**Knee continuous passive motion device**

**Who needs it and why**
- After knee surgery the joint stiffens if it isn't moved. This powered machine lies on the bed and slowly bends and straightens the patient's leg.
- Medical dealers sell it to hospitals and lend it for home use. Nurses set it up, and dealers service it.

**What it must do**
- Bend the knee from −5° (overstretched) to 110°, both ends set separately, at every leg setting.
- Move a limb of 30 kg.
- Average at least 150° a minute at top speed.
- Run 8 hours a day.
- Adjust without tools: lower leg by 150 mm, thigh by 90 mm.
- Let the foot tilt from 20° toes up to 40° toes down, and turn 30° each way.
- Take a 200 N push from the ball of the foot.

**Safety**
- The patient can stop it at any moment and back the leg off.
- It turns back by itself if the leg resists.
- The leg must not sink in a power cut.
- No control fault may force the knee beyond 10° of overstretch.
- IEC 60601-1; IP20; indoor use, wiped with disinfectant.

**Size and supply**
- Base with its fixed fittings: at most 1,100 mm long.
- Whole machine: at most 350 mm wide, cables and straps aside.
- At most 16 kg, carried by one person.
- 230 V, at most 80 W, through a standard IEC C14 inlet.

**Making it**
- 400 a year.
- The maker is a metal-tube and sheet workshop that builds medical equipment.
- It has no injection moulds for anything larger than a hand, and assembles by hand.

## Design

## What a 30 kg leg asks for

I split the limb's weight into 196 N on the thigh, 73 N on the calf and 26 N on the foot. The worst moment is the start of the lift, with the leg straight and the thigh at its longest. The foot adds 200 N, 140 mm above the ankle pivot. At top speed a full bend and return takes about a minute, so 8 hours is 400 to 500 cycles.

## Folding the leg from below

A thigh frame pivots at the hip end of the base. A calf frame joins it at the knee and is pushed by a carriage in the base. I estimate 500 N at the carriage for the worst lift, friction included.

| Choice | Option | At the brief's limits | Result |
|---|---|---|---|
| Where to drive | Motor at the knee | 500 N × 75 mm = 37.5 N m, 47 times a 0.8 N m gear motor, at the widest place | Rejected |
| | Carriage in the base | 500 N in a straight line, nothing heavy on the cradle | Chosen |
| Moving the carriage | Belt on an 11.5 mm radius pulley | 5.7 N m, plus a brake for power cuts | Rejected |
| | Lead screw | Same small motor, should hold by itself | Chosen |
| Where to push the calf | In line with the calf and thigh | Hip, knee and push point line up near 0°, so nothing lifts | Rejected |
| | On a strut below the calf | Still 23° from dead centre at −5° | Chosen |

The strut pin lies 371 mm from the knee and 23° below the calf line. The thigh link is 270 mm, drawn out to 370 mm. From −5° to 110° the carriage travels 412 mm with the short thigh and 483 mm with the long one. The two strokes together cover 513 mm. The track gives 521 mm between buffers.

## Screw, motor and a carriage that wants to tip

The motor gives 0.8 N m at 420 rpm. Through a 24:40 belt at 96% and a Tr16 × 4 screw at 35%, that is 2π × 1.28 N m × 0.35 / 4 mm = 700 N. The rating is 600 N. Speed could reach 420 × 24/40 × 4 / 60 = 16.8 mm/s; I use 14. A screw below 50% efficiency can't be driven back, so I plan no brake. It runs in a 6000 bearing at each end, and only the motor end is fixed lengthwise.

The strut pins stand 113 mm above the screw. At 700 N this tips the carriage with 79 N m. Four rollers, 84 mm apart in two C rails, carry about 470 N each, or 500 N with the leg's weight. Each 18 × 5 mm post sees 350 N × 85 mm / 270 mm³ = 110 MPa where it leaves the carriage side.

The posts rise through two slots in the cover. Soft lips close the slots and part as the posts pass.

## A knee that measures and has its own stop

The near knee pin turns a potentiometer, which carries no hinge load. That hinge also locates the calf sideways, with 0.4 mm of end play. The far pin floats 1 mm each way, so small differences in frame width can't bind the knee.

A peg in a curved slot stops the knee at −8°. The line of push passes about 65 mm below the knee, so a motor that runs on at its 700 N cap gives 710 N × 65 mm = 46 N m. The limb's weight pulls the same way and adds up to the 37.5 N m of the lift, so I allow 84 N m. The near tubes, 19 × 1.3 mm, then see 84 N m / 300 mm³ = 280 MPa. S355 leaves a margin of only 1.3, and 1.1 if the oiled screw runs at 45%, where the same motor pushes 900 N. Solid ends inside them take the peg and pin loads.

The peg sits 19 mm from the hinge pin, so each carries 84 N m / 19 mm = 4,400 N. An 8 mm pin of S235 would see 4,400 N × 3.5 mm / 49 mm³ = 314 MPa, past its yield. Pin and peg are therefore 10 mm thick and of S355, and the pin sees 4,400 N × 3.5 mm / 96 mm³ = 160 MPa.

## Fitting the patient and holding the foot

16 mm rods slide in the 19 mm tubes and are clamped by star knobs. The ankle pivot sits 399 to 575 mm from the knee, and the thigh draws out 100 mm.

A hard laminate seat, bonded to the foot plate, turns with it on the heel bracket and reaches 16 mm above the stud. The push is 85 mm above the stud, so the stud pulls 200 × 69 / 16 = 860 N, or 43 MPa in M6. The 4 mm plate bends at 200 × 69 / 245 = 56 MPa. Two levers clamp 58 mm discs to hold the tilt.

## Mains beside a patient

The inlet has a fuse in each pole. A two-pole switch and a 63 VA medical isolating transformer follow, and everything beyond runs at a nominal 24 V or less. Shell, tray and panel are flame-retardant because they enclose the mains parts. Mains cores keep to the far side. The knee cable is coiled outside, then clipped along the near rail, outside the carriage's sweep.

The board limits motor current to a value that follows the knee angle, and reverses the travel there. The hand switch stops the machine, and each restart goes the other way.

## Pieces for 400 machines a year

| Pieces | Material | Process and what it asks |
|---|---|---|
| Shell, tray, panel | ABS V0 | Vacuum-formed and routed: draft, round edges, no undercuts |
| Base frame | S235, zinc | One bent 20 × 1.5 mm tube; laser-cut bars and lugs welded on |
| Chassis; motor bracket | Aluminium 5052; S235 | Laser-cut and bent |
| Handle arch | S355, zinc | Laser-cut and bent |
| Rails | Aluminium 6063-T6 | Extruded, with screw ports in the section |
| Bearing plates, nut block | Aluminium 6061-T6 | Milled |
| Rollers | Acetal | Turned |
| Calf and thigh tubes | S355, chrome | Sawn and drilled, bored after welding |
| Knee head, thigh core, knee pins, peg | S355, chrome | Turned |
| Posts, strut, knee plates | S235, chrome | Laser-cut; the strut is bent |
| Yoke arms | S235, chrome | Bent from solid bar, flats milled |
| Heel bracket, foot plate | Aluminium 5052 | Laser-cut; the bracket is bent |
| Foot seat | Phenolic laminate | Routed |
| Sensor cover | ABS | Moulded; small enough for the maker's tooling limit |
| Slot lips | TPE | Extruded and cut |
| Straps | Fabric | Cut and sewn |

Motor, screw and nut, belt, bearings, the bushes of hip, strut and rollers, transformer, switches, potentiometers, knobs, levers and the hand switch are bought.

## Building it and getting back in

1. Weld and plate the frames.
2. Build the carriage on its screw, close the rails with the bearing plates, and lower this drive onto the frame beside the chassis, which is screwed on first.
3. Slide the motor in, slip the belt on, draw the motor out and lock it.
4. Fit board, guard, handle arch and tray.
5. Plug in the fuse lead and lower the shell. Hook in the panel and screw on the handle.
6. Fit the hip yoke, cradle, knee sensor, foot support and straps. Zero the sensor and test.

The handle's two screws open the panel and reach the trimmers. Belt and board need the shell off, which makes those repairs slower.

## Check against the brief

- **−5° to 110°:** reached as drawn at both thigh lengths, 3 and 5 mm before the buffers, and a dial sets each end. The limit switches' levers stand 2.5 mm proud of the buffers, which leaves only 0.5 mm at −5° with the long thigh. Whether the welded frames' tolerances use that up must be worked out before release.
- **30 kg limb:** to be tested; 500 N estimated against 600 N rated, and the thigh's two length clamps must hold that push by friction.
- **Speed:** met; 200° a minute with the long thigh, 234° with the short.
- **8 hours a day:** to be tested.
- **Leg lengths:** met; 176 mm and 100 mm.
- **Foot:** met; the tilt can be set anywhere from 77° toes up to far past 40° toes down, and the foot turns 44° each way.
- **200 N push:** plate and stud hold, at 56 MPa against the 193 MPa yield of 5052-H32 and 43 MPa against 240 MPa for even class 4.6 steel. The stud's pressed seat in the plate bears the same 860 N, so its supplier must give the pull-out load. The tilt clamps must resist 200 N × 140 mm = 28 N m by friction, and the calf's length clamps the push itself, so both are to be tested.
- **Patient stop, turning back on resistance:** to be tested.
- **Power cut:** not shown. The screw holds below 50% efficiency, but my 35 to 45% is an estimate. Oiled and run in, it must hold the full limb under vibration, or the motor needs a brake.
- **Overstretch:** not met, and still to be tested. The peg stops the knee at −8°, and the hinge pin beside it holds the 84 N m, but a failed current limit would load pin, peg and near tubes more. Before release, a switch at the knee must cut the straightening drive before the peg is reached, without the board. The model doesn't have this switch yet. Its place has to be worked out, and so does a trip point between −5° and −8°, which is only 1 mm of the peg's travel, and wiring that still lets the motor bend the knee.
- **IEC 60601-1, IP20, disinfectant:** to be tested.
- **Length and width:** met; 990 mm and 305 mm.
- **Mass:** 13 kg estimated, to be weighed.
- **80 W:** to be measured. The lift needs 500 N × 14 mm/s = 7 W at the carriage, about 21 W at the motor shaft.
- **C14 inlet:** met; it sits in the chassis's end flange.
- **400 a year:** not shown; that is about 8 a week, and the workshop's hours for one machine have yet to be added up.

Three weak spots stay open. A 370 mm thigh link is short for a tall patient, whose hip then lies behind the pivot; more draw-out would run the carriage into its buffer before −5° is reached, so the buyer must say whether this reach will do. With the short thigh, −5° comes about 100 mm before the track's end, so only the board and then the peg guard it. The peg is on one side only, so that side takes the whole stop load. These last two rule out release until the switch named under overstretch is in.

design.py (build123d, millimetres) builds the pieces and their assembly, and ends with product, the parts list, where each made piece names the folder of its shop programs. Its other words: bodies: what moves as one, the first standing still; joins: how the copies of a body hold; joints: a tree, each at 0 in the pose drawn; stops: copies that meet at the end of a range; loops: pins that close a linkage; couples: gears, screws, belts and cables; followers: pushed along until they touch; cables: drawn only; order: each copy with the way it comes from, and how far; show: about six seconds of the product at work; bends: pressed aside as the other moves; carries: the load of its use; yearly: how many are made in a year; spec: the ratings, loads, sizes and flows of such a product; drives: what moves each axis; tools: tool points with their payload; unit: two parts of one bought reducer or screw. Part 1 of 4:

FILE: design.py
import functools
import math

from build123d import *


LOW = (Align.CENTER, Align.CENTER, Align.MIN)
HIGH = (Align.CENTER, Align.CENTER, Align.MAX)
SIDES = (-1, 1)  # near, far
UP, DOWN = (0, 0, 1), (0, 0, -1)

# Linkage
KNEE_X, KNEE_Z, HIP_X, HIP_Z = 772, 211, 965, 22
CALF_RISE, THIGH_RISE, FOOT_TILT = 13.3, 37, 28
CALF_Y, THIGH_Y = 116, 114  # rails from the centre line
ANKLE = 496  # from the knee, as set
STRUT_AT, STRUT_LEAN, STRUT_DEPTH, PIN_DEPTH = 295, 18, 133, 151.5
KNEE_BEND = THIGH_RISE - CALF_RISE
KNEE_RANGE, KNEE_STOPS = (-5, 110), (-8, 117)  # the ends of the dials, and of the stop slot
THIGH_OUT = 100  # how far the thigh draws out
STROKE_AS_SET = (-54, 358)  # -5 to 110 degrees at the knee

# Shell
WALL = 2.5  # after forming
EDGE_R = 4  # of ribs and recesses
RIM_Z, WAIST_Z, LEDGE_Z, TOP_Z = 11, 27, 33.5, 129  # lower edge, top of the skirt, screw ledges, top of the housing
SKIRT_Y, SKIRT_DRAFT, NOSE_BEND_X, NOSE_X, NOSE_Y = 114, 3, 846, 946, 14  # plan of the skirt at its top
DECK_X, DECK_Z, DECK_FALL = 200, 112.5, 4.2  # the deck falls toward the hip from this point
DECK_END_X, CREST, NOSE_SLOPE = 790, (808, 76), [(856, 64), (960, 29)]  # side view of the nose
SHOULDER, SHOULDER_UP = [(40, 65), (828, 60), (925, 6)], 12  # plan of the sloping sides, so far above the deck
HOUSING_END, HOUSING_X, HOUSING_Y, HOUSING_DRAFT = 7, 196, 101, 5.5  # top face, and the lean of its sides
STEP_X, STEP_Y = 47, 118  # the step that covers the frame's ends
POST_Y, RIB_H, RIB_W, RIB_DRAFT, RIB_END, MID_RIB_END = 55, 13, 15, 10, 784, 809
SLOT_W, SLOT_X = 7, (236, 780)
SCOOP_X, SCOOP_R, SCOOP_Y = (314, 620), 10.5, 102
SHELL_SCREW_X, SCREW_HOLE = (8, *SCOOP_X), 5
GROMMET_X, GROMMET_Z, GROMMET_HOLE, SLIT_W, SLIT_TOP = 781, 43, 9, 5, 40.6
FUSE_Y, FUSE_Z, FUSE_HOLE = -73, 81, 12.5
NOSE_NOTCH = (53, 28)  # width, top
LIP_X, LIP_T, LIP_TIP, LIP_RISE, LIP_LEG = (214, SLOT_X[1]), 1.2, 0.6, 2.5, 6  # the lips meet over the slot, and the post parts them as it passes
NOSE_PLATE, NOSE_PLATE_X = (26, 34, 0.8), 915

# Tray
TRAY_Z, TRAY_T, TRAY_TOP, TRAY_PLAY = 3.2, 1.8, 14, 0.6
FOOT_Y, TOE_L = 96, 16

# Panel
PANEL_X, PANEL_Y, PANEL_CORNER, PANEL_T, PANEL_RIM, PANEL_SINK = (19, 175), 91, (21, 25), 1.9, 10, 4
FIELD_Z = TOP_Z + PANEL_T - PANEL_SINK
DIALS = {"extension": (81, -25), "flexion": (137, -25), "speed": (137, 25)}
LAMPS = [(106, -25), (96, 25)]
MAINS_SWITCH, MAINS_CUT = (148, 56), (19.4, 22)
DIAL_HOLE, DIAL_TAB, DIAL_TURN, LAMP_HOLE = 7.3, 7.8, 300, 8.1
TICKS, TICK_R, TICK_W, TICK_DEEP = 11, (13, 16), 1, 0.4
HANDLE_X, HANDLE_Y, HANDLE_FOOT = 47, 58.5, 14
TONGUE_X, TONGUE_W, TONGUE_T, TONGUE_PLAY = (153.5, 166.5, 173.5), 80, 4, 0.3  # root, step and tip

# Base frame
FRAME_D, FRAME_WALL, FRAME_Y, FRAME_Z, FRAME_R, FRAME_PILOT = 20, 1.5, 98, 21, 33, 3.3
FRAME_X = (-4, 840, 902)  # open ends, start of the taper, nose
BED_Z = FRAME_Z - FRAME_D / 2  # top of the cross bars
BAR, BAR_X, CAP_T = (30, 206, 6), (55, 168, 515, 821), 4
BAR_PLATE, BAR_INNER, BAR_OUTER, BAR_TRAY = (9, 28), (-8, 51), (-8, 72), (0, 80)  # tapped holes, in pairs
LUG_Y, LUG_T, LUG_Z, EYE_R, HIP_BUSH, HIP_COLLAR = 19, 6, (12, 26), 12.5, 18, (22, 16.1, 2)

# Track and carriage
TRACK_X = (183, 824)
RAIL_Y, RAIL_W, RAIL_H, RAIL_FLANGE, RAIL_DEEP, RAIL_WEB = 59.5, 22.5, 32.4, 3, 14.8, 2.5
PORT_Y, PORT_Z, PORT_D, PORT_TAP = 18.6, (4.2, 28.2), 3.3, 14
SCREW_Z, SCREW_D, SCREW_LEAD, JOURNAL = 36, 16, 4, 10  # Tr16 x 4
PLATE_T, PLATE_TOP, PLATE_BOSS, BEARING_D, BEARING_W, BEARING_LIP = 12, 45.5, 20, 26, 8, 21  # bearing 6000
RETAINER_Y, RETAINER_T, BUFFER_Z, BUFFER_H = 18, 3, 22, 5
LIMIT_Y, LIMIT_IN, LIMIT_PITCH, LIMIT_TAP = 61.3, 9.3, 9.5, (7, 9)
POST_W, POST_T, CHEEK_X, CHEEK_Z = 18, 5, (-60, 50), (14, 56)
ROLLER_X, ROLLER_D, ROLLER_W, ROLLER_HUB = (-47, 37), 26, 15.3, 11
AXLE_D, AXLE_L, AXLE_SHIM = 10, 12, (12, 6.1, 0.5)  # bore and length of the rollers' bushes
ROLLER_BORE, ROLLER_EDGE, ROLLER_RECESS, ROLLER_PLAY = 12, 0.8, 15, 0.2
ROLLER_Z = BED_Z + RAIL_FLANGE + ROLLER_D / 2
BLOCK_X, BLOCK_T, BLOCK_H, BLOCK_BORE, BLOCK_LIP, BLOCK_SCREW_Z, BLOCK_TAP = 8, 24, 40, 26, 19, (24, 49), (13, 17)
NUT_D, NUT_L, NUT_FLANGE, NUT_T, NUT_PITCH, NUT_TAP, FELT_T = 25, 18, 42, 6, 24, 12, 4

# Motor and belt
MOTOR_X, MOTOR_Z, MOTOR_PCD, MOTOR_BOSS = 129, 44, 32, 25
MOTOR_SLIDE = (-1, 6)  # the bracket slides out to tension the belt, and in until the belt lifts over a pulley's flange
PULLEY_X, PULLEY_HUB, PULLEY_FLANGE, PULLEY_FACE = 134, 7.5, 1.2, 10.3
BELT_PITCH, BELT_W, BELT_SPAN, MOTOR_TEETH, SCREW_TEETH = 3, 9, 64.04, 24, 40  # HTD 225-3M
MOTOR_Y = -math.sqrt(BELT_SPAN**2 - (MOTOR_Z - SCREW_Z) ** 2)
BRACKET_T, BRACKET_W, BRACKET_TOP = 3, 44, 66

# Electrics
CHASSIS_X, CHASSIS_Y, CHASSIS_T, CHASSIS_TOP = (7, 166.5), 84, 2, 57
CHASSIS_Z = BED_Z + CHASSIS_T
INLET, INLET_CUT, INLET_SCREW, GLAND = (48, 35), (27.5, 32), 20, (-22, 26)  # y and z on the end flange; IEC 60320 C14 with fuse drawer
WINDOWS = [(INLET[0], 56, 55), (GLAND[0], 22, 40)]  # in the shell's end wall: y, width, top
EARTH, TRANSFORMER, TRANSFORMER_H = (42, 0), (90, 12), 34
BOARD_AT, BOARD, BOARD_T, BOARD_INSET, STANDOFF_H = (116, 24), (100, 116), 1.6, 5, 50
BOARD_Z = CHASSIS_Z + STANDOFF_H
PLUGS = {  # no two alike: name, JST series, ways, place on the board, turn
    "J1": ("Supply", "VH", 3, (-43, -30), 90), "J2": ("Motor", "VH", 2, (24, -51), 180), "J3": ("Limit", "VH", 6, (43, -32), 90), "J4": ("Fuse", "VH", 4, (-27, -51), 0),
    "J5": ("Knee", "XH", 3, (44, 10), 90), "J6": ("Hand", "XH", 4, (-44, -6), 90), "J7": ("Panel", "XH", 13, (0, 2), 0),
}
JST = {"XH": (2.5, 4.9, 5.8, 7, 9.8), "VH": (3.96, 5.8, 9.7, 9.7, 16.5)}  # pitch, length beyond the outer pins, width, height, height with the plug
JST_PINS, JST_TAIL, JST_BOSS = {"XH": (0.64, 0.95), "VH": (1.14, 1.7)}, 3.4, (-1.5, 3.4, 1.45)  # square pin and its hole; VH's boss, from pin 1, and its hole
TRIMMERS, TRIMMER_HOLE = {"RV1": (-12, 22), "RV2": (0, 22), "RV3": (12, 22)}, 6  # on the board
GUARD_X, GUARD_Y, GUARD_T, GUARD_H = (66, 176), 84, 1.5, 30
GUARD_WINDOWS = {"J7": (52, 26), "J4": (23, 38)}  # the leads of panel and shell are plugged through these, with the guard on
GUARD_Z = BOARD_Z + BOARD_T + GUARD_H
ARCH_T, ARCH_W, ARCH_Y, ARCH_TOE, ARCH_FOOT, ARCH_SCREW_X = 3, 36, 87, 104.5, (38, 128), (46, 120)  # the legs' inner faces stand at ARCH_Y
ARCH_Z = (FRAME_Z + FRAME_D / 2, FIELD_Z - PANEL_T)
MAINS_CLIP = (50, ARCH_Y, 90)
CLIP_X, CLIP_Y = [TRACK_X[0] + 8 + 150 * n for n in range(5)], -71  # from end to end of the near rail, outside the carriage's sweep

# Cradle
TUBE_D, TUBE_WALL, ROD_D, ROD_WALL, END_DISC = 19, 1.3, 16, 2.5, (16.3, 2)
CALF_TUBE, THIGH_TUBE = (-316, -16.5), (-8, 205)  # along each link, from the knee toward the hip
MOUTH, LEAD_IN = 0.5, 1  # chamfers of the tubes' mouths and of the rods that enter them
CALF_CLAMP, THIGH_CLAMP, BOSS_D, BOSS_H = -304, 187, 11, 10
FLAT_DEEP = 1.5  # a flat under each yoke arm: the clamp's screw bears on it, and its end stops the thigh
BOSS_SPIGOT, BOSS_SPIGOT_L, BOSS_PLAY = 8, 1, 0.1
RIVET_X, RIVET_HOLE, RIVET_BULB = -87, 4.1, 6  # the rivets stop the ankle rods
STRUT_W, STRUT_T, STRUT_R = 25, 6, 48
STRUT_LUG_T, KNEE_PLATE_T = 5, 4
PIVOT_D, PIVOT_BUSH, ANKLE_D = 10, 12, 8  # one size of bush serves strut and knee
KNEE_PLATE = [(-61, -9), (-44, -9), (-34, -26), (20, -26), (13, 10), (-61, 10)]
PIN_SHANK, PIN_COLLAR, PIN_END, PIN_SLOT = 10, 16, 21.5, (4.6, 3.5)
KNEE_SHIM = (16, PIVOT_D + 0.1, 0.2)  # DIN 988
KNEE_END_PLAY, KNEE_FLOAT = 0.4, 1  # the near hinge locates the calf sideways; the far one floats each way, so the two frames' widths may differ
PIN_GROOVES = [CALF_Y + TUBE_D / 2 + KNEE_PLATE_T + KNEE_SHIM[2] + room - THIGH_Y for room in (KNEE_END_PLAY, KNEE_FLOAT)]  # near, far; from the thigh tube's axis
PIN_FIT, PIN_SLOT_Y, CLIP_GROOVE = PIN_SHANK - 0.06, -0.75, (9.6, 1.1)  # groove for DIN 471 10 x 1
BUSH_PRESS, KNEE_PLAY = 0.04, 0.04  # a knee bush's bore closes by nearly all of its press, so both come off the journal
KNEE_JOURNAL = PIVOT_D - BUSH_PRESS - KNEE_PLAY
PEG_R, PEG_COLLAR, PEG_COLLAR_T, PEG_END, PEG_SLOT = 19, 12, 1.6, 15.2, PIN_SHANK + 0.6  # the knee's stop
SHIELD_R, SHIELD_LOBE, SHIELD_T, SHIELD_PLAY = 24.5, 9, 1.5, 0.2
COVER_X, COVER_Z, COVER_H, COVER_WALL, COVER_DRAFT = (-36, 26, 41), (-30, 24), 26, 2.5, 3
COVER_SCREWS, COVER_NOTCH_Z = [(-22.5, 17), (-22.5, -23), (29, -3)], -20
HEAD_X, HEAD_EDGE, HEAD_SPIGOT, CORE_L = (COVER_X[0], -15), 1.5, 25, 36  # solid ends in both near tubes take the stop's load
HEAD_NOSE_D, HEAD_NOSE_L = 13, SHIELD_R + 0.5 + HEAD_X[1]  # the stop's shield turns between the head's nose and the plate
SENSOR_SPACER, SENSOR_PITCH, SENSOR_T, SENSOR_TURN = 12, 28, 2, -sum(KNEE_RANGE) / 2  # the potentiometer is at mid-track in the middle of the knee's range
ARM_END, ARM_CORNER, ARM_Y, ARM_R, ARM_PIN_Y = 40, 226, 36, 24, 9
SLEEVE_D, SLEEVE_BORE, SLEEVE_L = 22, 16.1, 35.6
ROD_L, ROD_PAST, ROD_RELIEF, DISC_D, DISC_T = 315, 6, 6, 58, 5
ROD_IN = ROD_L - ANKLE - ROD_PAST  # the rod's hidden end, as set
CALF_RANGE = (ROD_IN - RIVET_X + RIVET_BULB / 2, ROD_IN - CALF_TUBE[0] - 50)  # in to the rivets; out until 50 mm of rod is left in the tube

# Foot support
HEEL_T, HEEL_R, HEEL_BACK, HEEL_Z = 4, 5, 45, (-48, 71)
HEEL_CHEEK = [(-17, HEEL_Z[0]), (13, -2), (-12, HEEL_Z[1])]
HEEL_Y = CALF_Y - ROD_D / 2 - DISC_T
JAW_ANGLE, JAW_R, JAW_W, JAW_T, JAW_STEP, JAW_LEVER, JAW_KEEPER = 120, (23, 53), 20, 7, 42, 35.5, 47.5
JAW_HOLES = [(JAW_LEVER, 6.6), (JAW_KEEPER, 4)]
LEVER_NUT, LEVER_SEAT = (16, 2.5, 9.06, HEEL_T - 0.2), 9  # flange and its thickness, knurled shank and its length; the hole that it is pressed into
LEVER_TURN = (8, 90)
SOLE_Z, SOLE_W, SOLE_T, PAD_TOP, PAD_T = (-44, 200), 92, 4, 172, 1.5
SOLE_PIVOT, SOLE_HOLE, SOLE_BALL = 55, 6.4, 85  # the ball of the foot presses so far above the pivot
SEAT_W, SEAT_L, SEAT_T, SEAT_R = 80, 90, 4, 6  # the friction washer reaches up to the bracket's edge

# Straps: place along the rail; the circles (y, z, radius, negative clockwise) that the strap's middle runs round, the first being its loop;
# then the tail's direction, its length and the slant of the fold that it hangs from
STRAP_W, STRAP_T, STRAP_FLAP, STRAP_TUCK = 50, 1.5, 66, 2.5
TAPE, TAPE_INSET = (60, 38), 10  # hook tape on flap and tail; it grips the loop face of the sling's underside
ON_ROD, ON_TUBE = (ROD_D + STRAP_T) / 2, (TUBE_D + STRAP_T) / 2
STRAPS = {
    "Ankle strap": (-403, [(-CALF_Y, 0, -ON_ROD), (0, 235, 250), (CALF_Y, 0, ON_ROD), (20, 201, -200), (-115, 16, 12)], 252, 124, 13),
    "Calf strap": (-234, [(CALF_Y, 0, ON_TUBE), (15, 140, -150), (-113, 23, 14)], 258, 98, 0),
    "Knee strap": (-174, [(-CALF_Y, 0, -ON_TUBE), (0, 185, 200), (CALF_Y + 4.5, 1.5, -ON_TUBE - 0.5)], -84, 88, 13),
    "Thigh strap": (78, [(-THIGH_Y, 0, -ON_TUBE), (-5, 140, 150), (THIGH_Y - 3, 20, -16)], -82, 92, -20),
    "Hip strap": (130, [(-THIGH_Y, 0, -ON_TUBE), (0, 185, 200), (THIGH_Y + 12.5, 5.5, -ON_TUBE - 2)], -87, 115, -40),
}


def lean(degrees):
    return math.tan(math.radians(degrees))


def polar(radius, degrees):
    """A vector in the side view."""
    return Vector(radius * math.cos(math.radians(degrees)), 0, radius * math.sin(math.radians(degrees)))


def at(point, axis=UP, x=None):
    """A place whose z points along axis."""
    return Location(Plane(point, x_dir=x or ((0, 1, 0) if abs(Vector(axis).normalized().X) > 0.9 else (1, 0, 0)), z_dir=axis))


def spot(place, *point):
    return (place * Pos(*point)).position


def pairs(x, y):
    return [(x, side * y) for side in SIDES]


def square(x, y):
    return [(i * x, j * y) for i in SIDES for j in SIDES]


UPRIGHT = Rot(90, 0, 0)  # stands a flat piece in the side view: its y goes up, its thickness toward the viewer
CALF = Pos(KNEE_X, 0, KNEE_Z) * Rot(0, CALF_RISE, 0)
THIGH = Pos(KNEE_X, 0, KNEE_Z) * Rot(0, THIGH_RISE, 0)
STRUT = CALF * Pos(-STRUT_AT, 0, 0) * Rot(0, STRUT_LEAN, 0)
FOOT = CALF * Pos(-ANKLE, 0, 0) * Rot(0, -FOOT_TILT, 0)
HIP = Pos(HIP_X, 0, HIP_Z)
PIN = spot(STRUT, 0, 0, -PIN_DEPTH)
STROKE = [round(x - PIN.X, 1) for x in (TRACK_X[0] + BUFFER_H - CHEEK_X[0], TRACK_X[1] - BUFFER_H - CHEEK_X[1])]  # from buffer to buffer, with the thigh drawn out
DECK = Plane((DECK_X, 0, DECK_Z), x_dir=polar(1, -DECK_FALL), z_dir=polar(1, 90 - DECK_FALL))


# ---------------------------------------------------------------- shell, tray and panel


def deck_z(x):
    return DECK_Z - (x - DECK_X) * lean(DECK_FALL)


def plan(corners, radii, z):
    """A closed outline, symmetric about the centre line, from its corners on the far side."""
    half = [(x, y, z(x)) for x, y in corners]
    points = half + [(x, -y, h) for x, y, h in reversed(half)]
    face = Face(Wire.make_polygon(points))
    for point, radius in zip(points, [*radii, *reversed(radii)]):
        if radius:
            face = face.fillet_2d(radius, [face.vertices().sort_by_distance(point)[0]])
    return face


def skirt_plan(out, z, x0):
    """The skirt's outline at height z, moved outward."""
    mitre = out * lean(22.5)
    return plan([(x0, SKIRT_Y + out), (NOSE_BEND_X + mitre, SKIRT_Y + out), (NOSE_X + out, NOSE_Y + mitre)], (0, 50 + out, 14 + out), lambda x: z)


def faceted(planes, radius, inset):
    """A convex body behind planes (point, outward normal) and their mirror images, its edges rounded."""
    planes = planes + [((p[0], -p[1], p[2]), (n[0], -n[1], n[2])) for p, n in planes if p[1]]
    with BuildPart() as body:
        with Locations((100, 0, -10)):
            Box(400, 400, 200, align=LOW)
        for point, normal in planes:
            split(bisect_by=Plane(point, z_dir=normal).offset(-inset), keep=Keep.BOTTOM)
        fillet([e for e in body.edges() if e.bounding_box().max.Z > 0], radius - inset)
    return body.part


@functools.cache
def deck_form(inset):
    """The long body: skirt, sides that flatten toward the hip, deck and nose."""
    if inset:
        return deck_form(0).offset_3d([], -inset)
    x0 = SHOULDER[0][0]
    levels = [skirt_plan((WAIST_Z + 10) * lean(SKIRT_DRAFT), -10, x0), skirt_plan(0, WAIST_Z, x0), plan(SHOULDER, (0, 50, 8), lambda x: deck_z(x) + SHOULDER_UP)]
    with BuildPart() as deck:
        loft(levels, ruled=True)
        with BuildSketch(Plane.XZ) as side:
            Polygon((0, -20), (NOSE_SLOPE[1][0], -20), *NOSE_SLOPE[::-1], CREST, (DECK_END_X, deck_z(DECK_END_X)), (0, deck_z(0)), align=None)
            for x, radius in ((DECK_END_X, 10), (CREST[0], 14), (NOSE_SLOPE[0][0], 300)):
                fillet(side.vertices().filter_by(lambda v: abs(v.X - x) < 0.1), radius)
        extrude(amount=150, both=True, mode=Mode.INTERSECT)
        fillet([e for e in deck.edges() if e.bounding_box().size.Z < 0.01 and abs(e.center().Z - WAIST_Z) < 0.01 and e.center().X > x0 + 1], 10)
        fillet([e for e in deck.edges() if e.bounding_box().min.Z > WAIST_Z + 6 and e.center().X > x0 + 1 and (abs(e.center().Y) > 1 or e.center().X > 900)], 5)
    return deck.solid()


def housing_form(inset):
    return faceted([((0, 0, TOP_Z), UP), ((HOUSING_END, 0, TOP_Z), (-1, 0, lean(SKIRT_DRAFT))), ((0, HOUSING_Y, TOP_Z), (0, 1, lean(HOUSING_DRAFT))),
                    ((HOUSING_X, 0, TOP_Z), (1, 0, lean(38))), ((HOUSING_X, HOUSING_Y, TOP_Z), (1, lean(20), lean(10))),  # front slope and its corner facets
                    ((HOUSING_END + 23, HOUSING_Y, TOP_Z), (-lean(36), 1, lean(SKIRT_DRAFT)))], 5, inset)


def step_form(inset):
    draft = lean(SKIRT_DRAFT)
    return faceted([((0, 0, LEDGE_Z), UP), ((0, 0, LEDGE_Z), (-1, 0, draft)), ((STEP_X, 0, LEDGE_Z), (1, 0, draft)), ((0, STEP_Y, LEDGE_Z), (0, 1, draft))], EDGE_R + 0.5, inset)


def rib_form(y, end, inset):
    sunk = 8
    with BuildPart() as rib:
        with BuildSketch(Plane(DECK.origin, x_dir=(0, 1, 0), z_dir=DECK.x_dir).offset(-25)):
            with Locations((y, RIB_H - inset)):
                Trapezoid(RIB_W + 2 * (RIB_H + sunk) * lean(RIB_DRAFT) - 2 * inset / math.cos(math.radians(RIB_DRAFT)), RIB_H + sunk - inset, 90 - RIB_DRAFT, align=(Align.CENTER, Align.MAX))
        extrude(amount=end)
        split(bisect_by=Plane((end, 0, deck_z(end) + RIB_H), z_dir=polar(1, 20)).offset(-inset), keep=Keep.BOTTOM)
        crown, tip = max(rib.faces(), key=lambda f: f.normal_at().Z), rib.faces().sort_by(Axis.X)[-1]
        fillet([e for e in {*crown.edges(), *tip.edges()} if e.center().X > DECK_X and e.center().Z > deck_z(e.center().X) - 5], EDGE_R - inset)
    return rib.part


def scoop_form(x, side, inset):
    """The recess for a screw in the sloping side."""
    with BuildPart() as scoop:
        with BuildSketch(Plane.XY.offset(LEDGE_Z - inset)):
            with Locations((x, side * (SCOOP_Y + 20))):
                SlotCenterToCenter(40, 2 * (SCOOP_R + inset), 90)
        extrude(amount=70, taper=-SKIRT_DRAFT)
        fillet(scoop.edges().group_by(Axis.Z)[0], 1.5 + inset)
    return scoop.part


@functools.cache
def shell_form(inset):
    """The solid under the shell's outer face, or with inset = WALL under its inner face."""
    scoops = [scoop_form(x, side, inset) for x in SCOOP_X for side in SIDES]
    bodies = [housing_form(inset), step_form(inset), rib_form(0, MID_RIB_END, inset), *[rib_form(side * POST_Y, RIB_END, inset) for side in SIDES]]
    with BuildPart() as form:
        add(deck_form(inset))
        add(scoops, mode=Mode.SUBTRACT)
        fillet(form.edges(Select.NEW), EDGE_R - inset)  # the sheet rolls over each recess's rim
        for body in bodies:
            add(body)
    return form.part


def side_wall(x, z):
    """The place on the near sloping side at x and z, its axis pointing out."""
    point, normal = min(deck_form(0).find_intersection_points(Axis((x, -200, z), (0, 1, 0))), key=lambda hit: hit[0].Y)
    return Location(Plane(point, z_dir=normal))


def end_wall(y, z):
    return at((HOUSING_END - (TOP_Z - z) * lean(SKIRT_DRAFT), y, z), (-1, 0, lean(SKIRT_DRAFT)))


def panel_outline(inset, radius, z=0):
    """The panel's octagon, moved inward."""
    (x0, x1), (dx, dy) = PANEL_X, PANEL_CORNER
    along_x, along_y = inset * math.tan(math.atan2(dy, dx) / 2), inset * math.tan(math.atan2(dx, dy) / 2)
    return plan([(x0 + inset, PANEL_Y - dy - along_y), (x0 + dx + along_x, PANEL_Y - inset), (x1 - dx - along_x, PANEL_Y - inset), (x1 - inset, PANEL_Y - dy - along_y)], [radius] * 4, lambda x: z)


def panel_opening():
    return panel_outline(PANEL_RIM - PANEL_T - 2, 6, TOP_Z - 5)


def shell_notches():
    """Notches in the shell's rim: x, y, length along x, width, top."""
    return [*[(1, side * FRAME_Y, 8, FRAME_D + 2, LEDGE_Z - WALL) for side in SIDES], *[(2, y, 12, width, top) for y, width, top in WINDOWS], (NOSE_X - 8, 0, 24, *NOSE_NOTCH)]


def make_shell():
    outer, inner, opening, grommet = shell_form(0), shell_form(WALL), panel_opening(), side_wall(GROMMET_X, GROMMET_Z)
    with BuildPart() as shell:
        add(outer)
        split(bisect_by=Plane.XY.offset(RIM_Z))
        add(inner, mode=Mode.SUBTRACT)
        extrude(opening, amount=10, dir=UP, mode=Mode.SUBTRACT)
        with BuildSketch(Plane.XY.offset(CREST[1])):
            with Locations(*pairs(sum(SLOT_X) / 2, POST_Y)):
                SlotOverall(SLOT_X[1] - SLOT_X[0], SLOT_W)
        extrude(amount=60, mode=Mode.SUBTRACT)
        for x, y, length, width, top in shell_notches():
            with Locations((x, y, 0)):
                Box(length, width, top, align=LOW, mode=Mode.SUBTRACT)
        with Locations(*[(x, side * FRAME_Y, LEDGE_Z) for x in SHELL_SCREW_X for side in SIDES]):
            Cylinder(SCREW_HOLE / 2, 8, mode=Mode.SUBTRACT)
        with Locations(end_wall(FUSE_Y, FUSE_Z)):
            Cylinder(FUSE_HOLE / 2, 10, mode=Mode.SUBTRACT)
        with Locations(grommet):
            Cylinder(GROMMET_HOLE / 2, 10, mode=Mode.SUBTRACT)
        with Locations((GROMMET_X, -SKIRT_Y + 6, 0)):  # the cable is laid in through this slit
            Box(SLIT_W, 30, SLIT_TOP, align=LOW, mode=Mode.SUBTRACT)
    return shell.part


def tray_form(inset):
    """The solid inside the tray's outer face, or with inset = TRAY_T inside its inner face."""
    out, draft, x0 = -WALL - TRAY_PLAY - inset, lean(SKIRT_DRAFT), WALL + 0.5 + inset
    levels = (TRAY_Z + inset, TRAY_TOP + 6)
    body = [skirt_plan(out + (z - TRAY_TOP + (WAIST_Z - TRAY_TOP)) * draft, z, STEP_X / 2) for z in levels]
    step = [plan([(x0 - (z - TRAY_TOP) * draft, STEP_Y + out + 1 + (z - TRAY_TOP) * draft), (STEP_X + out + (z - TRAY_TOP) * draft, STEP_Y + out + 1 + (z - TRAY_TOP) * draft)], [4.5 - inset] * 2, lambda x: z) for z in levels]
    with BuildPart() as form:
        for sections in (body, step):
            solid = Solid.make_loft([s.outer_wire() for s in sections], ruled=True)
            add(solid.fillet(3 - inset, solid.edges().group_by(Axis.Z)[0]))
    return form.part


def tray_notches():
    """Notches in the tray's rim: x, y, length along x, width, floor."""
    return [*[(4, side * FRAME_Y, 8, FRAME_D - 2, BED_Z - 0.5) for side in SIDES], (NOSE_X - 11, 0, 24, NOSE_NOTCH[0], LUG_Z[0] - 1)]


def make_tray():
    outer, inner = tray_form(0), tray_form(TRAY_T)
    with BuildPart() as tray:
        add(outer)
        split(bisect_by=Plane.XY.offset(TRAY_TOP), keep=Keep.BOTTOM)
        add(inner, mode=Mode.SUBTRACT)
        for x, y, length, width, floor in tray_notches():
            with Locations((x, y, floor)):
                Box(length, width, 10, align=LOW, mode=Mode.SUBTRACT)
        with Locations(*[(x, side * BAR_TRAY[1], TRAY_Z) for x in BAR_X for side in SIDES]):
            Cylinder(SCREW_HOLE / 2, 6, mode=Mode.SUBTRACT)
    return tray.part


def panel_form(out):
    """The solid above the panel's face, or with out = PANEL_T above its back."""
    top, floor = TOP_Z + PANEL_T - out, FIELD_Z - out
    rim, mouth, field = panel_outline(-8, 8, top), panel_outline(PANEL_RIM - 0.6 * out, 3 + out, top), panel_outline(PANEL_RIM + 2 - 0.6 * out, 3 + out, floor)
    with BuildPart() as form:
        extrude(rim, amount=6 + out, dir=UP)
        loft([field, mouth], ruled=True)
        if out:
            fillet(form.edges().group_by(Axis.Z)[0], out)
    return form.part


def panel_holes():
    """x, y and diameter."""
    return [*[(x, y, DIAL_HOLE) for x, y in DIALS.values()], *[(x + DIAL_TAB, y, 3) for x, y in DIALS.values()], *[(x, y, LAMP_HOLE) for x, y in LAMPS], *[(x, y, 5.5) for x, y in pairs(HANDLE_X, HANDLE_Y)]]


def make_panel():
    back, face, outline = panel_form(PANEL_T), panel_form(0), panel_outline(0, 2, TOP_Z - 10)
    with BuildPart() as panel:
        add(back)
        add(face, mode=Mode.SUBTRACT)
        extrude(outline, amount=20, dir=UP, mode=Mode.INTERSECT)
        with BuildSketch(Plane.XY.offset(FIELD_Z)):
            for x, y, d in panel_holes():
                with Locations((x, y)):
                    Circle(d / 2)
            with Locations(MAINS_SWITCH):
                RectangleRounded(*MAINS_CUT, 1)
        extrude(amount=-PANEL_T, mode=Mode.SUBTRACT)
        with BuildSketch(Plane.XY.offset(FIELD_Z)):  # the dials' scales
            with Locations(*DIALS.values()):
                with PolarLocations(sum(TICK_R) / 2, TICKS, 180 - DIAL_TURN / 2, DIAL_TURN, endpoint=True):
                    SlotCenterToCenter(TICK_R[1] - TICK_R[0], TICK_W)
        extrude(amount=-TICK_DEEP, mode=Mode.SUBTRACT)
    return panel.part


def tongue_levels():
    """Underside, the face that is bonded to the panel, and the top of the tip."""
    top = TOP_Z - WALL - TONGUE_PLAY
    return top - TONGUE_T, FIELD_Z - PANEL_T, top


def make_panel_tongue():  # hooks the panel's front under the shell, so that the handle's two screws alone open it
    (root, step, tip), (under, seat, top) = TONGUE_X, tongue_levels()
    with BuildPart() as tongue:
        with BuildSketch(Plane.XZ):
            Polygon((root, under), (tip, under), (tip, top), (step, top), (step, seat), (root, seat), align=None)
        extrude(amount=TONGUE_W / 2, both=True)
    return tongue.part


def lip_section():
    """Half of a slot's cover, from the slot's middle and the rib's top: a thin blade, and the leg that is bonded to the rib."""
    top, foot, bevel = RIB_W / 2, RIB_W / 2 + LIP_LEG * lean(RIB_DRAFT), EDGE_R * 0.47
    inner = [(top - bevel, 0), (top + bevel * lean(RIB_DRAFT), -bevel), (foot, -LIP_LEG)]
    outer = [(u + du * LIP_T, v + dv * LIP_T) for (u, v), (du, dv) in zip(inner, ((0.4, 0.8), (0.9, 0.5), (1, 0)))]
    return [(0, LIP_RISE), *inner, *outer[::-1], (0, LIP_RISE + LIP_TIP)]


def make_slot_lip():
    with BuildPart() as lip:
        with BuildSketch(Plane.YZ):
            Polygon(*lip_section()[::-1], align=None)
        extrude(amount=(LIP_X[1] - LIP_X[0]) / 2, both=True)
    return lip.part


def make_nose_plate():
    with BuildPart() as plate:
        with BuildSketch():
            RectangleRounded(*NOSE_PLATE[:2], 2)
        extrude(amount=NOSE_PLATE[2])
    return plate.part


# ---------------------------------------------------------------- base frame and chassis


def bent(corners, radius, d, wall=None):
    """A tube, or without a wall a rod."""
    with BuildPart() as piece:
        with BuildLine() as path:
            FilletPolyline(*corners, radius=radius)
        with BuildSketch(Plane(corners[0], z_dir=Vector(corners[1]) - Vector(corners[0]))):
            Circle(d / 2)
            if wall:
                Circle(d / 2 - wall, mode=Mode.SUBTRACT)
        sweep(path=path.wire())
    return piece.part


def frame_corners():
    half = [(FRAME_X[0], FRAME_Y), (FRAME_X[1], FRAME_Y), (FRAME_X[2], FRAME_Y - FRAME_X[2] + FRAME_X[1])]
    return [(x, -y, 0) for x, y in half] + [(x, y, 0) for x, y in reversed(half)]


def make_frame_tube():
    with BuildPart() as tube:
        add(bent([*frame_corners()[:3], (FRAME_X[2], 0, 0)], FRAME_R, FRAME_D, FRAME_WALL))
        mirror(about=Plane.XZ)
        with Locations(*[(x, side * FRAME_Y, 0) for x in (*SHELL_SCREW_X, *ARCH_SCREW_X) for side in SIDES]):
            Cylinder(FRAME_PILOT / 2, FRAME_D, align=LOW, mode=Mode.SUBTRACT)  # pilots for the screws of shell and arch
    return tube.part


def bar_holes():
    return [(x, y, d) for hole, d in ((BAR_PLATE, 5), (BAR_INNER, 5), (BAR_OUTER, 5), (BAR_TRAY, 4)) for x, y in pairs(*hole)]


def drill(holes):
    """Takes holes (x, y, diameter) out of the open sketch."""
    for x, y, d in holes:
        with Locations((x, y)):
            Circle(d / 2, mode=Mode.SUBTRACT)


def make_cross_bar():
    with BuildPart() as bar:
        with BuildSketch():
            RectangleRounded(*BAR[:2], 3)
            drill(bar_holes())
        extrude(amount=BAR[2])
    return bar.part


def make_tube_cap():
    with BuildPart() as cap:
        with BuildSketch():
            with Locations((0, -2.5)):
                SlotCenterToCenter(5, FRAME_D + 2, 90)
        extrude(amount=CAP_T)
    return cap.part


def make_hip_lug():
    reach = HIP_X - FRAME_X[2]
    with BuildPart() as lug:
        with BuildSketch() as outline:
            with Locations((0, LUG_Z[0] + 1 - HIP_Z)):
                Rectangle(reach, LUG_Z[1] - LUG_Z[0] - 1, align=(Align.MAX, Align.MIN))
            with Locations((-reach, TRAY_Z + TRAY_T - HIP_Z)):  # the toe stands on the tray, over a foot
                Rectangle(TOE_L, LUG_Z[0], align=(Align.MIN, Align.MIN))
            Circle(EYE_R)
            fillet(outline.vertices().filter_by(lambda v: -EYE_R - 1 < v.X < -1), 6)
            drill([(-reach, FRAME_Z - HIP_Z, FRAME_D), (0, 0, HIP_BUSH)])
        extrude(amount=LUG_T)
    return lug.part


def board_holes():
    return square(BOARD[0] / 2 - BOARD_INSET, BOARD[1] / 2 - BOARD_INSET)


def standoff_spots():
    return [(BOARD_AT[0] + x, BOARD_AT[1] + y) for x, y in board_holes()]


def chassis_spots():
    return [*pairs(BAR_X[0] + BAR_OUTER[0], BAR_OUTER[1]), (BAR_X[1] + BAR_INNER[0], BAR_INNER[1])]


def mount_spots():
    """The motor bracket's screws, which pass through the chassis into the second cross bar."""
    return [(BAR_X[1] + x, -y) for x, y in (BAR_INNER, BAR_OUTER)]


def chassis_holes():
    """In the floor: x, y, diameter."""
    return [*[(x, y, 5.5) for x, y in chassis_spots() + mount_spots()], *[(x, y, 3) for x, y in standoff_spots()], (*TRANSFORMER, 6.4), (*EARTH, 4)]


def flange_holes():
    """In the end flange: y, z, diameter."""
    return [(*GLAND, 12.3), *[(INLET[0] + side * INLET_SCREW, INLET[1], 4.2) for side in SIDES]]


def angle_section(length, height, t):
    """An L with its heel at the origin, bent at an inner radius of one thickness."""
    with BuildSketch() as section:
        Polygon((0, 0), (length, 0), (length, t), (t, t), (t, height), (0, height), align=None)
        fillet(section.vertices().sort_by_distance((t, t, 0))[0], t)
        fillet(section.vertices().sort_by_distance((0, 0, 0))[0], 2 * t)
    return section.sketch


def make_chassis():  # carries motor, transformer, board and inlet
    section = angle_section(CHASSIS_X[1] - CHASSIS_X[0], CHASSIS_TOP - BED_Z, CHASSIS_T)
    with BuildPart() as chassis:
        with BuildSketch(Plane.XZ):
            with Locations((CHASSIS_X[0], BED_Z)):
                add(section)
        extrude(amount=CHASSIS_Y, both=True)
        fillet(chassis.edges().filter_by(Axis.X).group_by(Axis.Z)[-1] + chassis.edges().filter_by(Axis.Z).group_by(Axis.X)[-1], 4)
        for x, y, d in chassis_holes():
            with Locations((x, y, BED_Z)):
                Cylinder(d / 2, CHASSIS_T, align=LOW, mode=Mode.SUBTRACT)
        with BuildSketch(Plane.YZ.offset(CHASSIS_X[0])):
            with Locations(INLET):
                RectangleRounded(*INLET_CUT, 2)
            for y, z, d in flange_holes():
                with Locations((y, z)):
                    Circle(d / 2)
        extrude(amount=CHASSIS_T, mode=Mode.SUBTRACT)
    return chassis.part


def make_handle_arch():  # carries the handle's load down to both frame tubes
    (low, top), web = ARCH_Z, (HANDLE_X - ARCH_W / 2, HANDLE_X + ARCH_W / 2)
    rise = [(ARCH_FOOT[0], low), (ARCH_FOOT[0], low + 2 * ARCH_T), (web[0], top - 2 * ARCH_T), (web[0], top)]
    fall = [(web[1], top), (web[1], top - 2 * ARCH_T), (ARCH_FOOT[1], low + 2 * ARCH_T), (ARCH_FOOT[1], low)]
    with BuildPart() as arch:
        with BuildSketch(Plane.YZ) as hat:
            Polygon((0, top), (0, top - ARCH_T), (ARCH_Y, top - ARCH_T), (ARCH_Y, low), (ARCH_TOE, low), (ARCH_TOE, low + ARCH_T), (ARCH_Y + ARCH_T, low + ARCH_T), (ARCH_Y + ARCH_T, top), align=None)
            for y, z, radius in ((0, top - ARCH_T, 1), (ARCH_T, top, 2), (ARCH_T, low + ARCH_T, 1), (0, low, 2)):
                fillet(hat.vertices().sort_by_distance((ARCH_Y + y, z, 0))[0], radius * ARCH_T)
            mirror(about=Plane.YZ)
        extrude(amount=ARCH_FOOT[1])
        with BuildSketch(Plane.XZ):
            Polygon(*(rise + fall)[::-1], align=None)
        extrude(amount=ARCH_TOE, both=True, mode=Mode.INTERSECT)
        with Locations(*[(x, y, top) for x, y in pairs(HANDLE_X, HANDLE_Y)]):
            Hole(CLINCH_NUTS[5][0] / 2, ARCH_T)
        with Locations(*[(x, side * FRAME_Y, low + ARCH_T) for x in ARCH_SCREW_X for side in SIDES]):
            Hole(SCREW_HOLE / 2, ARCH_T)
    return arch.part


def socket_holes(series, ways):
    """Under a socket: x, y, diameter of its pins' holes, and of the boss that keeps a VH socket from going in turned round."""
    pins, (dx, y, d) = [((n - (ways - 1) / 2) * JST[series][0], 0, JST_PINS[series][1]) for n in range(ways)], JST_BOSS
    return pins + [(pins[0][0] + dx, y, d)] * (series == "VH")


def make_board():
    with BuildPart() as board:
        with BuildSketch():
            Rectangle(*BOARD)
            drill([(x, y, 3.2) for x, y in board_holes()])
            for _, series, ways, place, turn in PLUGS.values():
                for x, y, d in socket_holes(series, ways):
                    with Locations(Pos(*place) * Rot(0, 0, turn) * Pos(x, y)):
                        Circle(d / 2, mode=Mode.SUBTRACT)
        extrude(amount=BOARD_T)
    return board.part


def make_board_guard():  # keeps the mains cores off the board, and the panel's leads out of the belt
    with BuildPart() as guard:
        with BuildSketch():
            with Locations((sum(GUARD_X) / 2 - BOARD_AT[0], -BOARD_AT[1])):
                RectangleRounded(GUARD_X[1] - GUARD_X[0], 2 * GUARD_Y, 3)
            for key, window in GUARD_WINDOWS.items():
                with Locations(PLUGS[key][3]):
                    RectangleRounded(*window, 5, mode=Mode.SUBTRACT)
            drill([*[(x, y, 3.4) for x, y in board_holes()], *[(x, y, TRIMMER_HOLE) for x, y in TRIMMERS.values()]])
        extrude(amount=GUARD_T)
    return guard.part


# ---------------------------------------------------------------- drive


def rail_section():
    web = RAIL_DEEP + RAIL_WEB
    half = [(0, RAIL_FLANGE), (0, 0), (RAIL_W, 0), (RAIL_W, 8), (web, 10)]
    return [(RAIL_DEEP, RAIL_FLANGE), *half, *[(u, RAIL_H - v) for u, v in reversed(half)], (RAIL_DEEP, RAIL_H - RAIL_FLANGE)]


def make_rail():  # a C section for two rollers, with a screw port above and below
    half = (TRACK_X[1] - TRACK_X[0]) / 2
    with BuildPart() as rail:
        with BuildSketch(Plane.YZ):
            Polygon(*rail_section(), align=None)
            drill([(PORT_Y, z, PORT_D) for z in PORT_Z])
        extrude(amount=half, both=True)
        with Locations(*[at((side * half, PORT_Y, z), (side, 0, 0)) for z in PORT_Z for side in SIDES]):
            Hole(2, PORT_TAP)
    return rail.part


def plate_holes():
    """Through the bearing plate, from the screw's axis: x, y, diameter. The rails' screws, then the tapped holes of retainer and buffers."""
    return [*[(side * (RAIL_Y + PORT_Y), BED_Z + z - SCREW_Z, 4.5) for z in PORT_Z for side in SIDES], *[(side * RETAINER_Y, 0, 3) for side in SIDES], *[(side * POST_Y, BUFFER_Z - SCREW_Z, 4) for side in SIDES]]


def plate_outline():
    with BuildSketch() as outline:
        with Locations((0, BED_Z - SCREW_Z)):
            Rectangle(2 * (RAIL_Y + RAIL_W) + 2, PLATE_TOP - BED_Z, align=(Align.CENTER, Align.MIN))
        Circle(PLATE_BOSS)
        fillet(outline.vertices().filter_by(lambda v: abs(v.X) < PLATE_BOSS + 1 and v.Y > 1), 7)
        fillet(outline.vertices().filter_by(lambda v: abs(v.X) > RAIL_Y and v.Y > 1), 3)
    return outline.sketch


def make_bearing_plate():
    """z = 0 faces the carriage; the bearing goes in from the other side."""
    outline, top = plate_outline(), PLATE_TOP - SCREW_Z
    with BuildPart() as plate:
        with BuildSketch():
            add(outline)
            drill(plate_holes())
        extrude(amount=PLATE_T)
        with Locations((0, 0, PLATE_T)):
            CounterBoreHole(BEARING_LIP / 2, BEARING_D / 2, BEARING_W)
        chamfer(plate.edges().filter_by(GeomType.CIRCLE).filter_by(lambda e: abs(e.radius - BEARING_D / 2) < 0.01).sort_by(Axis.Z)[-1], 0.4)
        with Locations(*[at((side * BAR_PLATE[1], top, PLATE_T / 2), (0, 1, 0)) for side in SIDES]):
            Hole(2.75, PLATE_TOP)
        with Locations(*[at((-LIMIT_Y + side * LIMIT_PITCH / 2, top, LIMIT_IN), (0, 1, 0)) for side in SIDES]):
            Hole(1, LIMIT_TAP[0])
            Hole(0.8, LIMIT_TAP[1])
    return plate.part


def make_retainer():  # clamps a bearing's outer ring
    with BuildPart() as retainer:
        with BuildSketch():
            RectangleRounded(2 * RETAINER_Y + 10, BEARING_D + 6, 8)
            drill([(0, 0, BEARING_LIP), *[(side * RETAINER_Y, 0, 3.4) for side in SIDES]])
        extrude(amount=RETAINER_T)
    return retainer.part


def post_holes():
    return [(0, PIN.Z, 6.1), *[(x, ROLLER_Z, 6.1) for x in ROLLER_X], *[(BLOCK_X, z, 5.5) for z in BLOCK_SCREW_Z]]


def make_post():
    """A side of the carriage, with the post that rises through the slot."""
    with BuildPart() as post:
        with BuildSketch() as outline:
            with Locations((CHEEK_X[0], CHEEK_Z[0])):
                RectangleRounded(CHEEK_X[1] - CHEEK_X[0], CHEEK_Z[1] - CHEEK_Z[0], 3, align=(Align.MIN, Align.MIN))
            with Locations((0, (PIN.Z + SCREW_Z) / 2)):
                SlotCenterToCenter(PIN.Z - SCREW_Z, POST_W, 90)
            fillet(outline.vertices().filter_by(lambda v: abs(v.X) < POST_W and abs(v.Y - CHEEK_Z[1]) < 0.01), 8)
            drill(post_holes())
        extrude(amount=POST_T)
    return post.part


def make_nut_block():
    half = POST_Y - POST_T / 2
    with BuildPart() as block:
        with BuildSketch():
            Rectangle(2 * half, BLOCK_H)
        extrude(amount=-BLOCK_T)
        CounterBoreHole(BLOCK_LIP / 2, BLOCK_BORE / 2, NUT_L + FELT_T)
        with Locations(*square(NUT_PITCH / 2, NUT_PITCH / 2)):
            CounterBoreHole(1.65, 2, NUT_TAP)
        chamfer(block.edges().filter_by(GeomType.CIRCLE).filter_by(lambda e: e.radius > BLOCK_LIP / 2).sort_by(Axis.Z)[-1], 0.4)
        with Locations(*[at((side * half, z - SCREW_Z, -BLOCK_T / 2), (side, 0, 0)) for z in BLOCK_SCREW_Z for side in SIDES]):
            Hole(2.5, BLOCK_TAP[0])
            Hole(2.1, BLOCK_TAP[1])
    return block.part


def ring(outer, bore, length, edge=0):
    with BuildPart() as piece:
        with BuildSketch():
            Circle(outer / 2)
            Circle(bore / 2, mode=Mode.SUBTRACT)
        extrude(amount=length)
        if edge:
            chamfer(piece.edges().filter_by(GeomType.CIRCLE).filter_by(lambda e: e.radius > outer / 2 - 0.01), edge)
    return piece.part

def turned(profile):
    """A solid of revolution about z from its corners (radius, z)."""
    with BuildPart() as piece:
        with BuildSketch(Plane.XZ):
            Polygon(*profile, align=None)
        revolve(axis=Axis.Z)
    return piece.part


def make_felt_ring():  # oils the screw
    return ring(BLOCK_BORE, SCREW_D, FELT_T)


def make_roller():
    with BuildPart() as roller:
        add(ring(ROLLER_D, ROLLER_BORE, ROLLER_W, ROLLER_EDGE))
        with Locations((0, 0, ROLLER_W)):
            Hole(ROLLER_RECESS / 2, ROLLER_W - ROLLER_HUB)  # room for the axle's head
    return roller.part


AXLE_SLEEVE = (AXLE_D - 0.04, 6.1, AXLE_L + 0.3)


def make_axle_sleeve():
    return ring(*AXLE_SLEEVE, 0.2)


def bracket_holes():
    """In the motor bracket's upright, from the motor's axis: y, z, diameter."""
    corner = MOTOR_PCD / 2 * math.sqrt(0.5)
    return [(0, 0, MOTOR_BOSS + 0.2), *[(y, z, 4.5) for y, z in square(corner, corner)]]


def make_motor_bracket():
    """Its heel is the origin; the slotted foot runs along +x, under the pulley."""
    section = angle_section(CHASSIS_X[1] - MOTOR_X, BRACKET_TOP - CHASSIS_Z, BRACKET_T)
    with BuildPart() as bracket:
        with BuildSketch(Plane.XZ):
            add(section)
        extrude(amount=BRACKET_W / 2, both=True)
        fillet(bracket.edges().filter_by(Axis.X).group_by(Axis.Z)[-1] + bracket.edges().filter_by(Axis.Z).group_by(Axis.X)[-1], 4)
        with BuildSketch():
            with Locations(*[(x - MOTOR_X, y - MOTOR_Y - sum(MOTOR_SLIDE) / 2) for x, y in mount_spots()]):
                SlotCenterToCenter(MOTOR_SLIDE[1] - MOTOR_SLIDE[0], 5.5, 90)
        extrude(amount=BRACKET_T, mode=Mode.SUBTRACT)
        for y, z, d in bracket_holes():
            with Locations(at((BRACKET_T, y, MOTOR_Z - CHASSIS_Z + z), (1, 0, 0))):
                Hole(d / 2, BRACKET_T)
    return bracket.part


# ---------------------------------------------------------------- cradle


def rail_tube(span, clamp, clamp_side):
    """An outer tube along x, with the hole for its clamp's boss beside its mouth."""
    with BuildPart() as tube:
        with BuildSketch(Plane.YZ.offset(span[0])):
            Circle(TUBE_D / 2)
            Circle(TUBE_D / 2 - TUBE_WALL, mode=Mode.SUBTRACT)
        extrude(amount=span[1] - span[0])
        chamfer(tube.edges().filter_by(GeomType.CIRCLE).sort_by(SortBy.RADIUS)[:2].sort_by_distance((clamp, 0, 0))[0], MOUTH)
        with Locations(at((clamp, 0, 0), (0, 0, clamp_side))):
            Cylinder(BOSS_SPIGOT / 2, TUBE_D, align=LOW, mode=Mode.SUBTRACT)
    return tube.part


def calf_span(side):
    """The near tube ends at the knee head."""
    return CALF_TUBE if side > 0 else (CALF_TUBE[0], HEAD_X[0])


def calf_tube(side):
    with BuildPart() as tube:
        add(rail_tube(calf_span(side), CALF_CLAMP, 1))
        with Locations(at((RIVET_X, 0, 0), (0, -side, 0))):
            Cylinder(RIVET_HOLE / 2, TUBE_D, align=LOW, mode=Mode.SUBTRACT)
    return tube.part


def make_near_calf_tube():
    return calf_tube(-1)


def make_far_calf_tube():
    return calf_tube(1)


def make_knee_head():  # the sensor plate is welded to it
    spigot, body, nose, length = END_DISC[0] / 2, TUBE_D / 2, HEAD_NOSE_D / 2, HEAD_X[1] - HEAD_X[0]
    return turned([(0, -HEAD_SPIGOT), (spigot - LEAD_IN, -HEAD_SPIGOT), (spigot, LEAD_IN - HEAD_SPIGOT), (spigot, 0), (body, 0), (body, length - HEAD_NOSE_L),
                   (nose, length - HEAD_NOSE_L), (nose, length - HEAD_EDGE), (nose - HEAD_EDGE, length), (0, length)])


def thigh_tube(*pins):
    with BuildPart() as tube:
        add(rail_tube(THIGH_TUBE, THIGH_CLAMP, -1))
        with Locations(*[(x, 0, 0) for x in pins]):
            Cylinder(PIN_SHANK / 2, 2 * TUBE_D, rotation=(90, 0, 0), mode=Mode.SUBTRACT)
    return tube.part


def make_near_thigh_tube():
    return thigh_tube(0, PEG_R)


def make_far_thigh_tube():
    return thigh_tube(0)


def make_thigh_core():  # fills the near thigh tube round the knee pin and the stop peg
    with BuildPart() as core:
        Cylinder(END_DISC[0] / 2, CORE_L, align=LOW)
        chamfer(core.edges().sort_by(Axis.Z)[-1], LEAD_IN)
        with Locations(*[(0, 0, x - THIGH_TUBE[0]) for x in (0, PEG_R)]):
            Cylinder(PIN_SHANK / 2, TUBE_D, rotation=(0, 90, 0), mode=Mode.SUBTRACT)
    return core.part


def make_end_disc():  # closes the far thigh tube beside the patient's knee
    with BuildPart() as disc:
        Cylinder(END_DISC[0] / 2, END_DISC[1], align=LOW)
    return disc.part


def make_clamp_boss():
    spigot = (BOSS_SPIGOT - BOSS_PLAY) / 2
    return turned([(3, -BOSS_SPIGOT_L), (spigot, -BOSS_SPIGOT_L), (spigot, 0), (BOSS_D / 2, 0), (BOSS_D / 2, BOSS_H - 0.5), (BOSS_D / 2 - 0.5, BOSS_H), (3, BOSS_H)])


STRUT_TOP = TUBE_D / 2 / math.cos(math.radians(STRUT_LEAN))  # the legs end here, under the calf tubes


def make_strut():
    with BuildPart() as strut:
        for grow, mode in ((STRUT_T / 2, Mode.ADD), (-STRUT_T / 2, Mode.SUBTRACT)):
            with BuildSketch(Plane.YZ) as bow:
                Rectangle(2 * (CALF_Y + grow), STRUT_DEPTH + grow, align=(Align.CENTER, Align.MAX))
                fillet(bow.vertices().group_by(Axis.Y)[0], STRUT_R + STRUT_T / 2 + grow)
            extrude(amount=STRUT_W / 2, both=True, mode=mode)
        split(bisect_by=Plane((0, 0, -STRUT_TOP), z_dir=polar(1, 90 + STRUT_LEAN)), keep=Keep.BOTTOM)
    return strut.part


def make_strut_lug():
    with BuildPart() as lug:
        with BuildSketch():
            Rectangle(POST_W, PIN_DEPTH - STRUT_DEPTH - STRUT_T / 2, align=(Align.CENTER, Align.MIN))
            Circle(POST_W / 2)
            drill([(0, 0, PIVOT_BUSH)])
        extrude(amount=STRUT_LUG_T)
    return lug.part


PIVOT_SLEEVE, ANKLE_SLEEVE = (PIVOT_D - 0.04, 6.1, STRUT_LUG_T + 1.2), (ANKLE_D - 0.04, 5.2, HEEL_T + 0.5)


def make_pivot_sleeve():
    return ring(*PIVOT_SLEEVE, 0.2)


def make_ankle_sleeve():
    return ring(*ANKLE_SLEEVE, 0.2)


KNEE_BUSH = (PIVOT_BUSH + BUSH_PRESS, PIN_COLLAR, 1)  # outside, flange and its thickness


def make_knee_bush():
    outside, flange, t = KNEE_BUSH
    return turned([(PIVOT_D / 2, -KNEE_PLATE_T), (outside / 2 - 0.4, -KNEE_PLATE_T), (outside / 2, 0.4 - KNEE_PLATE_T), (outside / 2, 0), (flange / 2, 0), (flange / 2, t), (PIVOT_D / 2, t)])


def make_knee_plate():
    with BuildPart() as plate:
        with BuildSketch() as outline:
            Polygon(*KNEE_PLATE, align=None)
            fillet(outline.vertices(), 4)
            drill([(0, 0, PIVOT_BUSH)])
        extrude(amount=KNEE_PLATE_T)
    return plate.part


def cover_outline(inset):
    (x0, x1, tip), (z0, z1) = COVER_X, COVER_Z
    with BuildSketch() as outline:
        with BuildLine():
            Polyline((x1, z1), (x0, z1), (x0, z0), (x1, z0))
            ThreePointArc((x1, z0), (tip, (z0 + z1) / 2), (x1, z1))
        make_face()
        fillet(outline.vertices().group_by(Axis.X)[0], 5)
        fillet(outline.vertices().filter_by(lambda v: abs(v.X - x1) < 0.01), 10)
        if inset:
            offset(amount=-inset)
    return outline.sketch


def bridge_spots():
    return [(spoke.X, spoke.Z) for spoke in (polar(side * SENSOR_PITCH / 2, 90 + SENSOR_TURN) for side in SIDES)]


def sensor_plate_holes():
    return [(0, 0, PIVOT_BUSH), *[(x, z, 4) for x, z in COVER_SCREWS], *[(x, z, 3) for x, z in bridge_spots()]]


def make_sensor_plate():
    outline, play = cover_outline(0), math.degrees((PEG_SLOT - PIN_FIT) / 2 / PEG_R)
    with BuildPart() as plate:
        with BuildSketch():
            add(outline)
            drill(sensor_plate_holes())
            with BuildLine(mode=Mode.PRIVATE) as swing:  # the stop peg's way: it ends at -8 degrees, but a failed current limit could overload the stop, so a switch at the knee must still be added
                CenterArc((0, 0), PEG_R, play - KNEE_STOPS[1], KNEE_STOPS[1] - KNEE_STOPS[0] - 2 * play)
            SlotArc(swing.wire(), PEG_SLOT, mode=Mode.SUBTRACT)
        extrude(amount=KNEE_PLATE_T)
    return plate.part


def cover_form(inset):
    outline = cover_outline(inset)
    with BuildPart() as form:
        extrude(outline, amount=COVER_H - inset, taper=COVER_DRAFT)
        fillet(form.edges().group_by(Axis.Z)[-1], 3 - inset)
    return form.part


def make_sensor_cover():
    outer, inner = cover_form(0), cover_form(COVER_WALL)
    with BuildPart() as cover:
        add(outer)
        add(inner, mode=Mode.SUBTRACT)
        with Locations(*COVER_SCREWS):
            Cone(3.6, 3.9, COVER_H - 1, align=LOW)
        with BuildSketch():  # webs from the two outer bosses to the wall
            with Locations(*[(x, z + math.copysign(2.5, z)) for x, z in COVER_SCREWS[:2]]):
                Rectangle(7.1, 5)
        extrude(amount=COVER_H - 2, taper=-0.6)
        with Locations(*COVER_SCREWS):
            Cone(2.45, 2.2, COVER_H, align=LOW, mode=Mode.SUBTRACT)
        with BuildSketch(Plane.YZ.offset(COVER_X[0] - 1)):  # grips the coiled cable against the plate
            with Locations((COVER_NOTCH_Z, 0)):
                Trapezoid(4, 3.3, 86, align=(Align.CENTER, Align.MIN))
        extrude(amount=COVER_WALL + 2, mode=Mode.SUBTRACT)
    return cover.part


def make_sensor_bridge():  # holds the knee potentiometer; the slots let it turn to set zero
    with BuildPart() as bridge:
        with BuildSketch():
            with Locations((1, 0)):
                RectangleRounded(22, SENSOR_PITCH + 9, 5)
            drill([(0, 0, DIAL_HOLE), (0, DIAL_TAB, 3)])
            with Locations(*pairs(0, SENSOR_PITCH / 2)):
                SlotCenterToCenter(3, 3.6, mode=Mode.SUBTRACT)
        extrude(amount=SENSOR_T)
    return bridge.part


def knee_pin_profile(groove_start):
    shank, journal, shoulder, groove, groove_end = PIN_FIT / 2, KNEE_JOURNAL / 2, TUBE_D / 2, CLIP_GROOVE[0] / 2, groove_start + CLIP_GROOVE[1]
    return [(0, -shoulder), (shank - 0.4, -shoulder), (shank, 0.4 - shoulder), (shank, shoulder), (journal, shoulder),
            (journal, groove_start), (groove, groove_start), (groove, groove_end), (journal, groove_end), (journal, PIN_END - 0.5), (journal - 0.5, PIN_END), (0, PIN_END)]


def make_knee_pin():
    with BuildPart() as pin:
        add(turned(knee_pin_profile(PIN_GROOVES[0])))
        with Locations((0, 0, TUBE_D / 2)):  # the collar bears on the bush's flange
            Cylinder(PIN_COLLAR / 2, 1, align=LOW)
        with Locations((0, PIN_SLOT_Y, PIN_END)):  # takes the potentiometer's 6 mm D shaft
            Box(2 * PIVOT_D, *PIN_SLOT, align=HIGH, mode=Mode.SUBTRACT)
    return pin.part


def make_far_knee_pin():  # without a collar, so that it floats in its bush between tube and circlip
    return turned(knee_pin_profile(PIN_GROOVES[1]))


def make_stop_peg():
    shank, collar = PIN_FIT / 2, TUBE_D / 2
    return turned([(0, -collar), (shank - 0.4, -collar), (shank, 0.4 - collar), (shank, collar), (PEG_COLLAR / 2, collar), (PEG_COLLAR / 2, collar + PEG_COLLAR_T),
                   (shank, collar + PEG_COLLAR_T), (shank, PEG_END - 0.4), (shank - 0.4, PEG_END), (0, PEG_END)])


def make_stop_shield():  # turns with the thigh on the collars of pin and peg, and shuts the stop slot on the patient's side at every angle
    with BuildPart() as shield:
        with BuildSketch() as outline:
            Circle(SHIELD_R)
            with Locations((PEG_R, 0)):
                Circle(SHIELD_LOBE)
            fillet(outline.vertices().filter_by(lambda v: abs(v.Y) > 1), 6)
            drill([(0, 0, PIN_COLLAR + SHIELD_PLAY), (PEG_R, 0, PEG_COLLAR + SHIELD_PLAY)])
        extrude(amount=SHIELD_T)
    return shield.part


def arm_corners(side):
    """The centre line of a yoke arm, from the hip."""
    return [Vector(0, side * 0.5, 0), Vector(0, side * ARM_Y, 0), *[spot(THIGH, x, side * THIGH_Y, 0) - HIP.position for x in (ARM_CORNER, ARM_END)]]
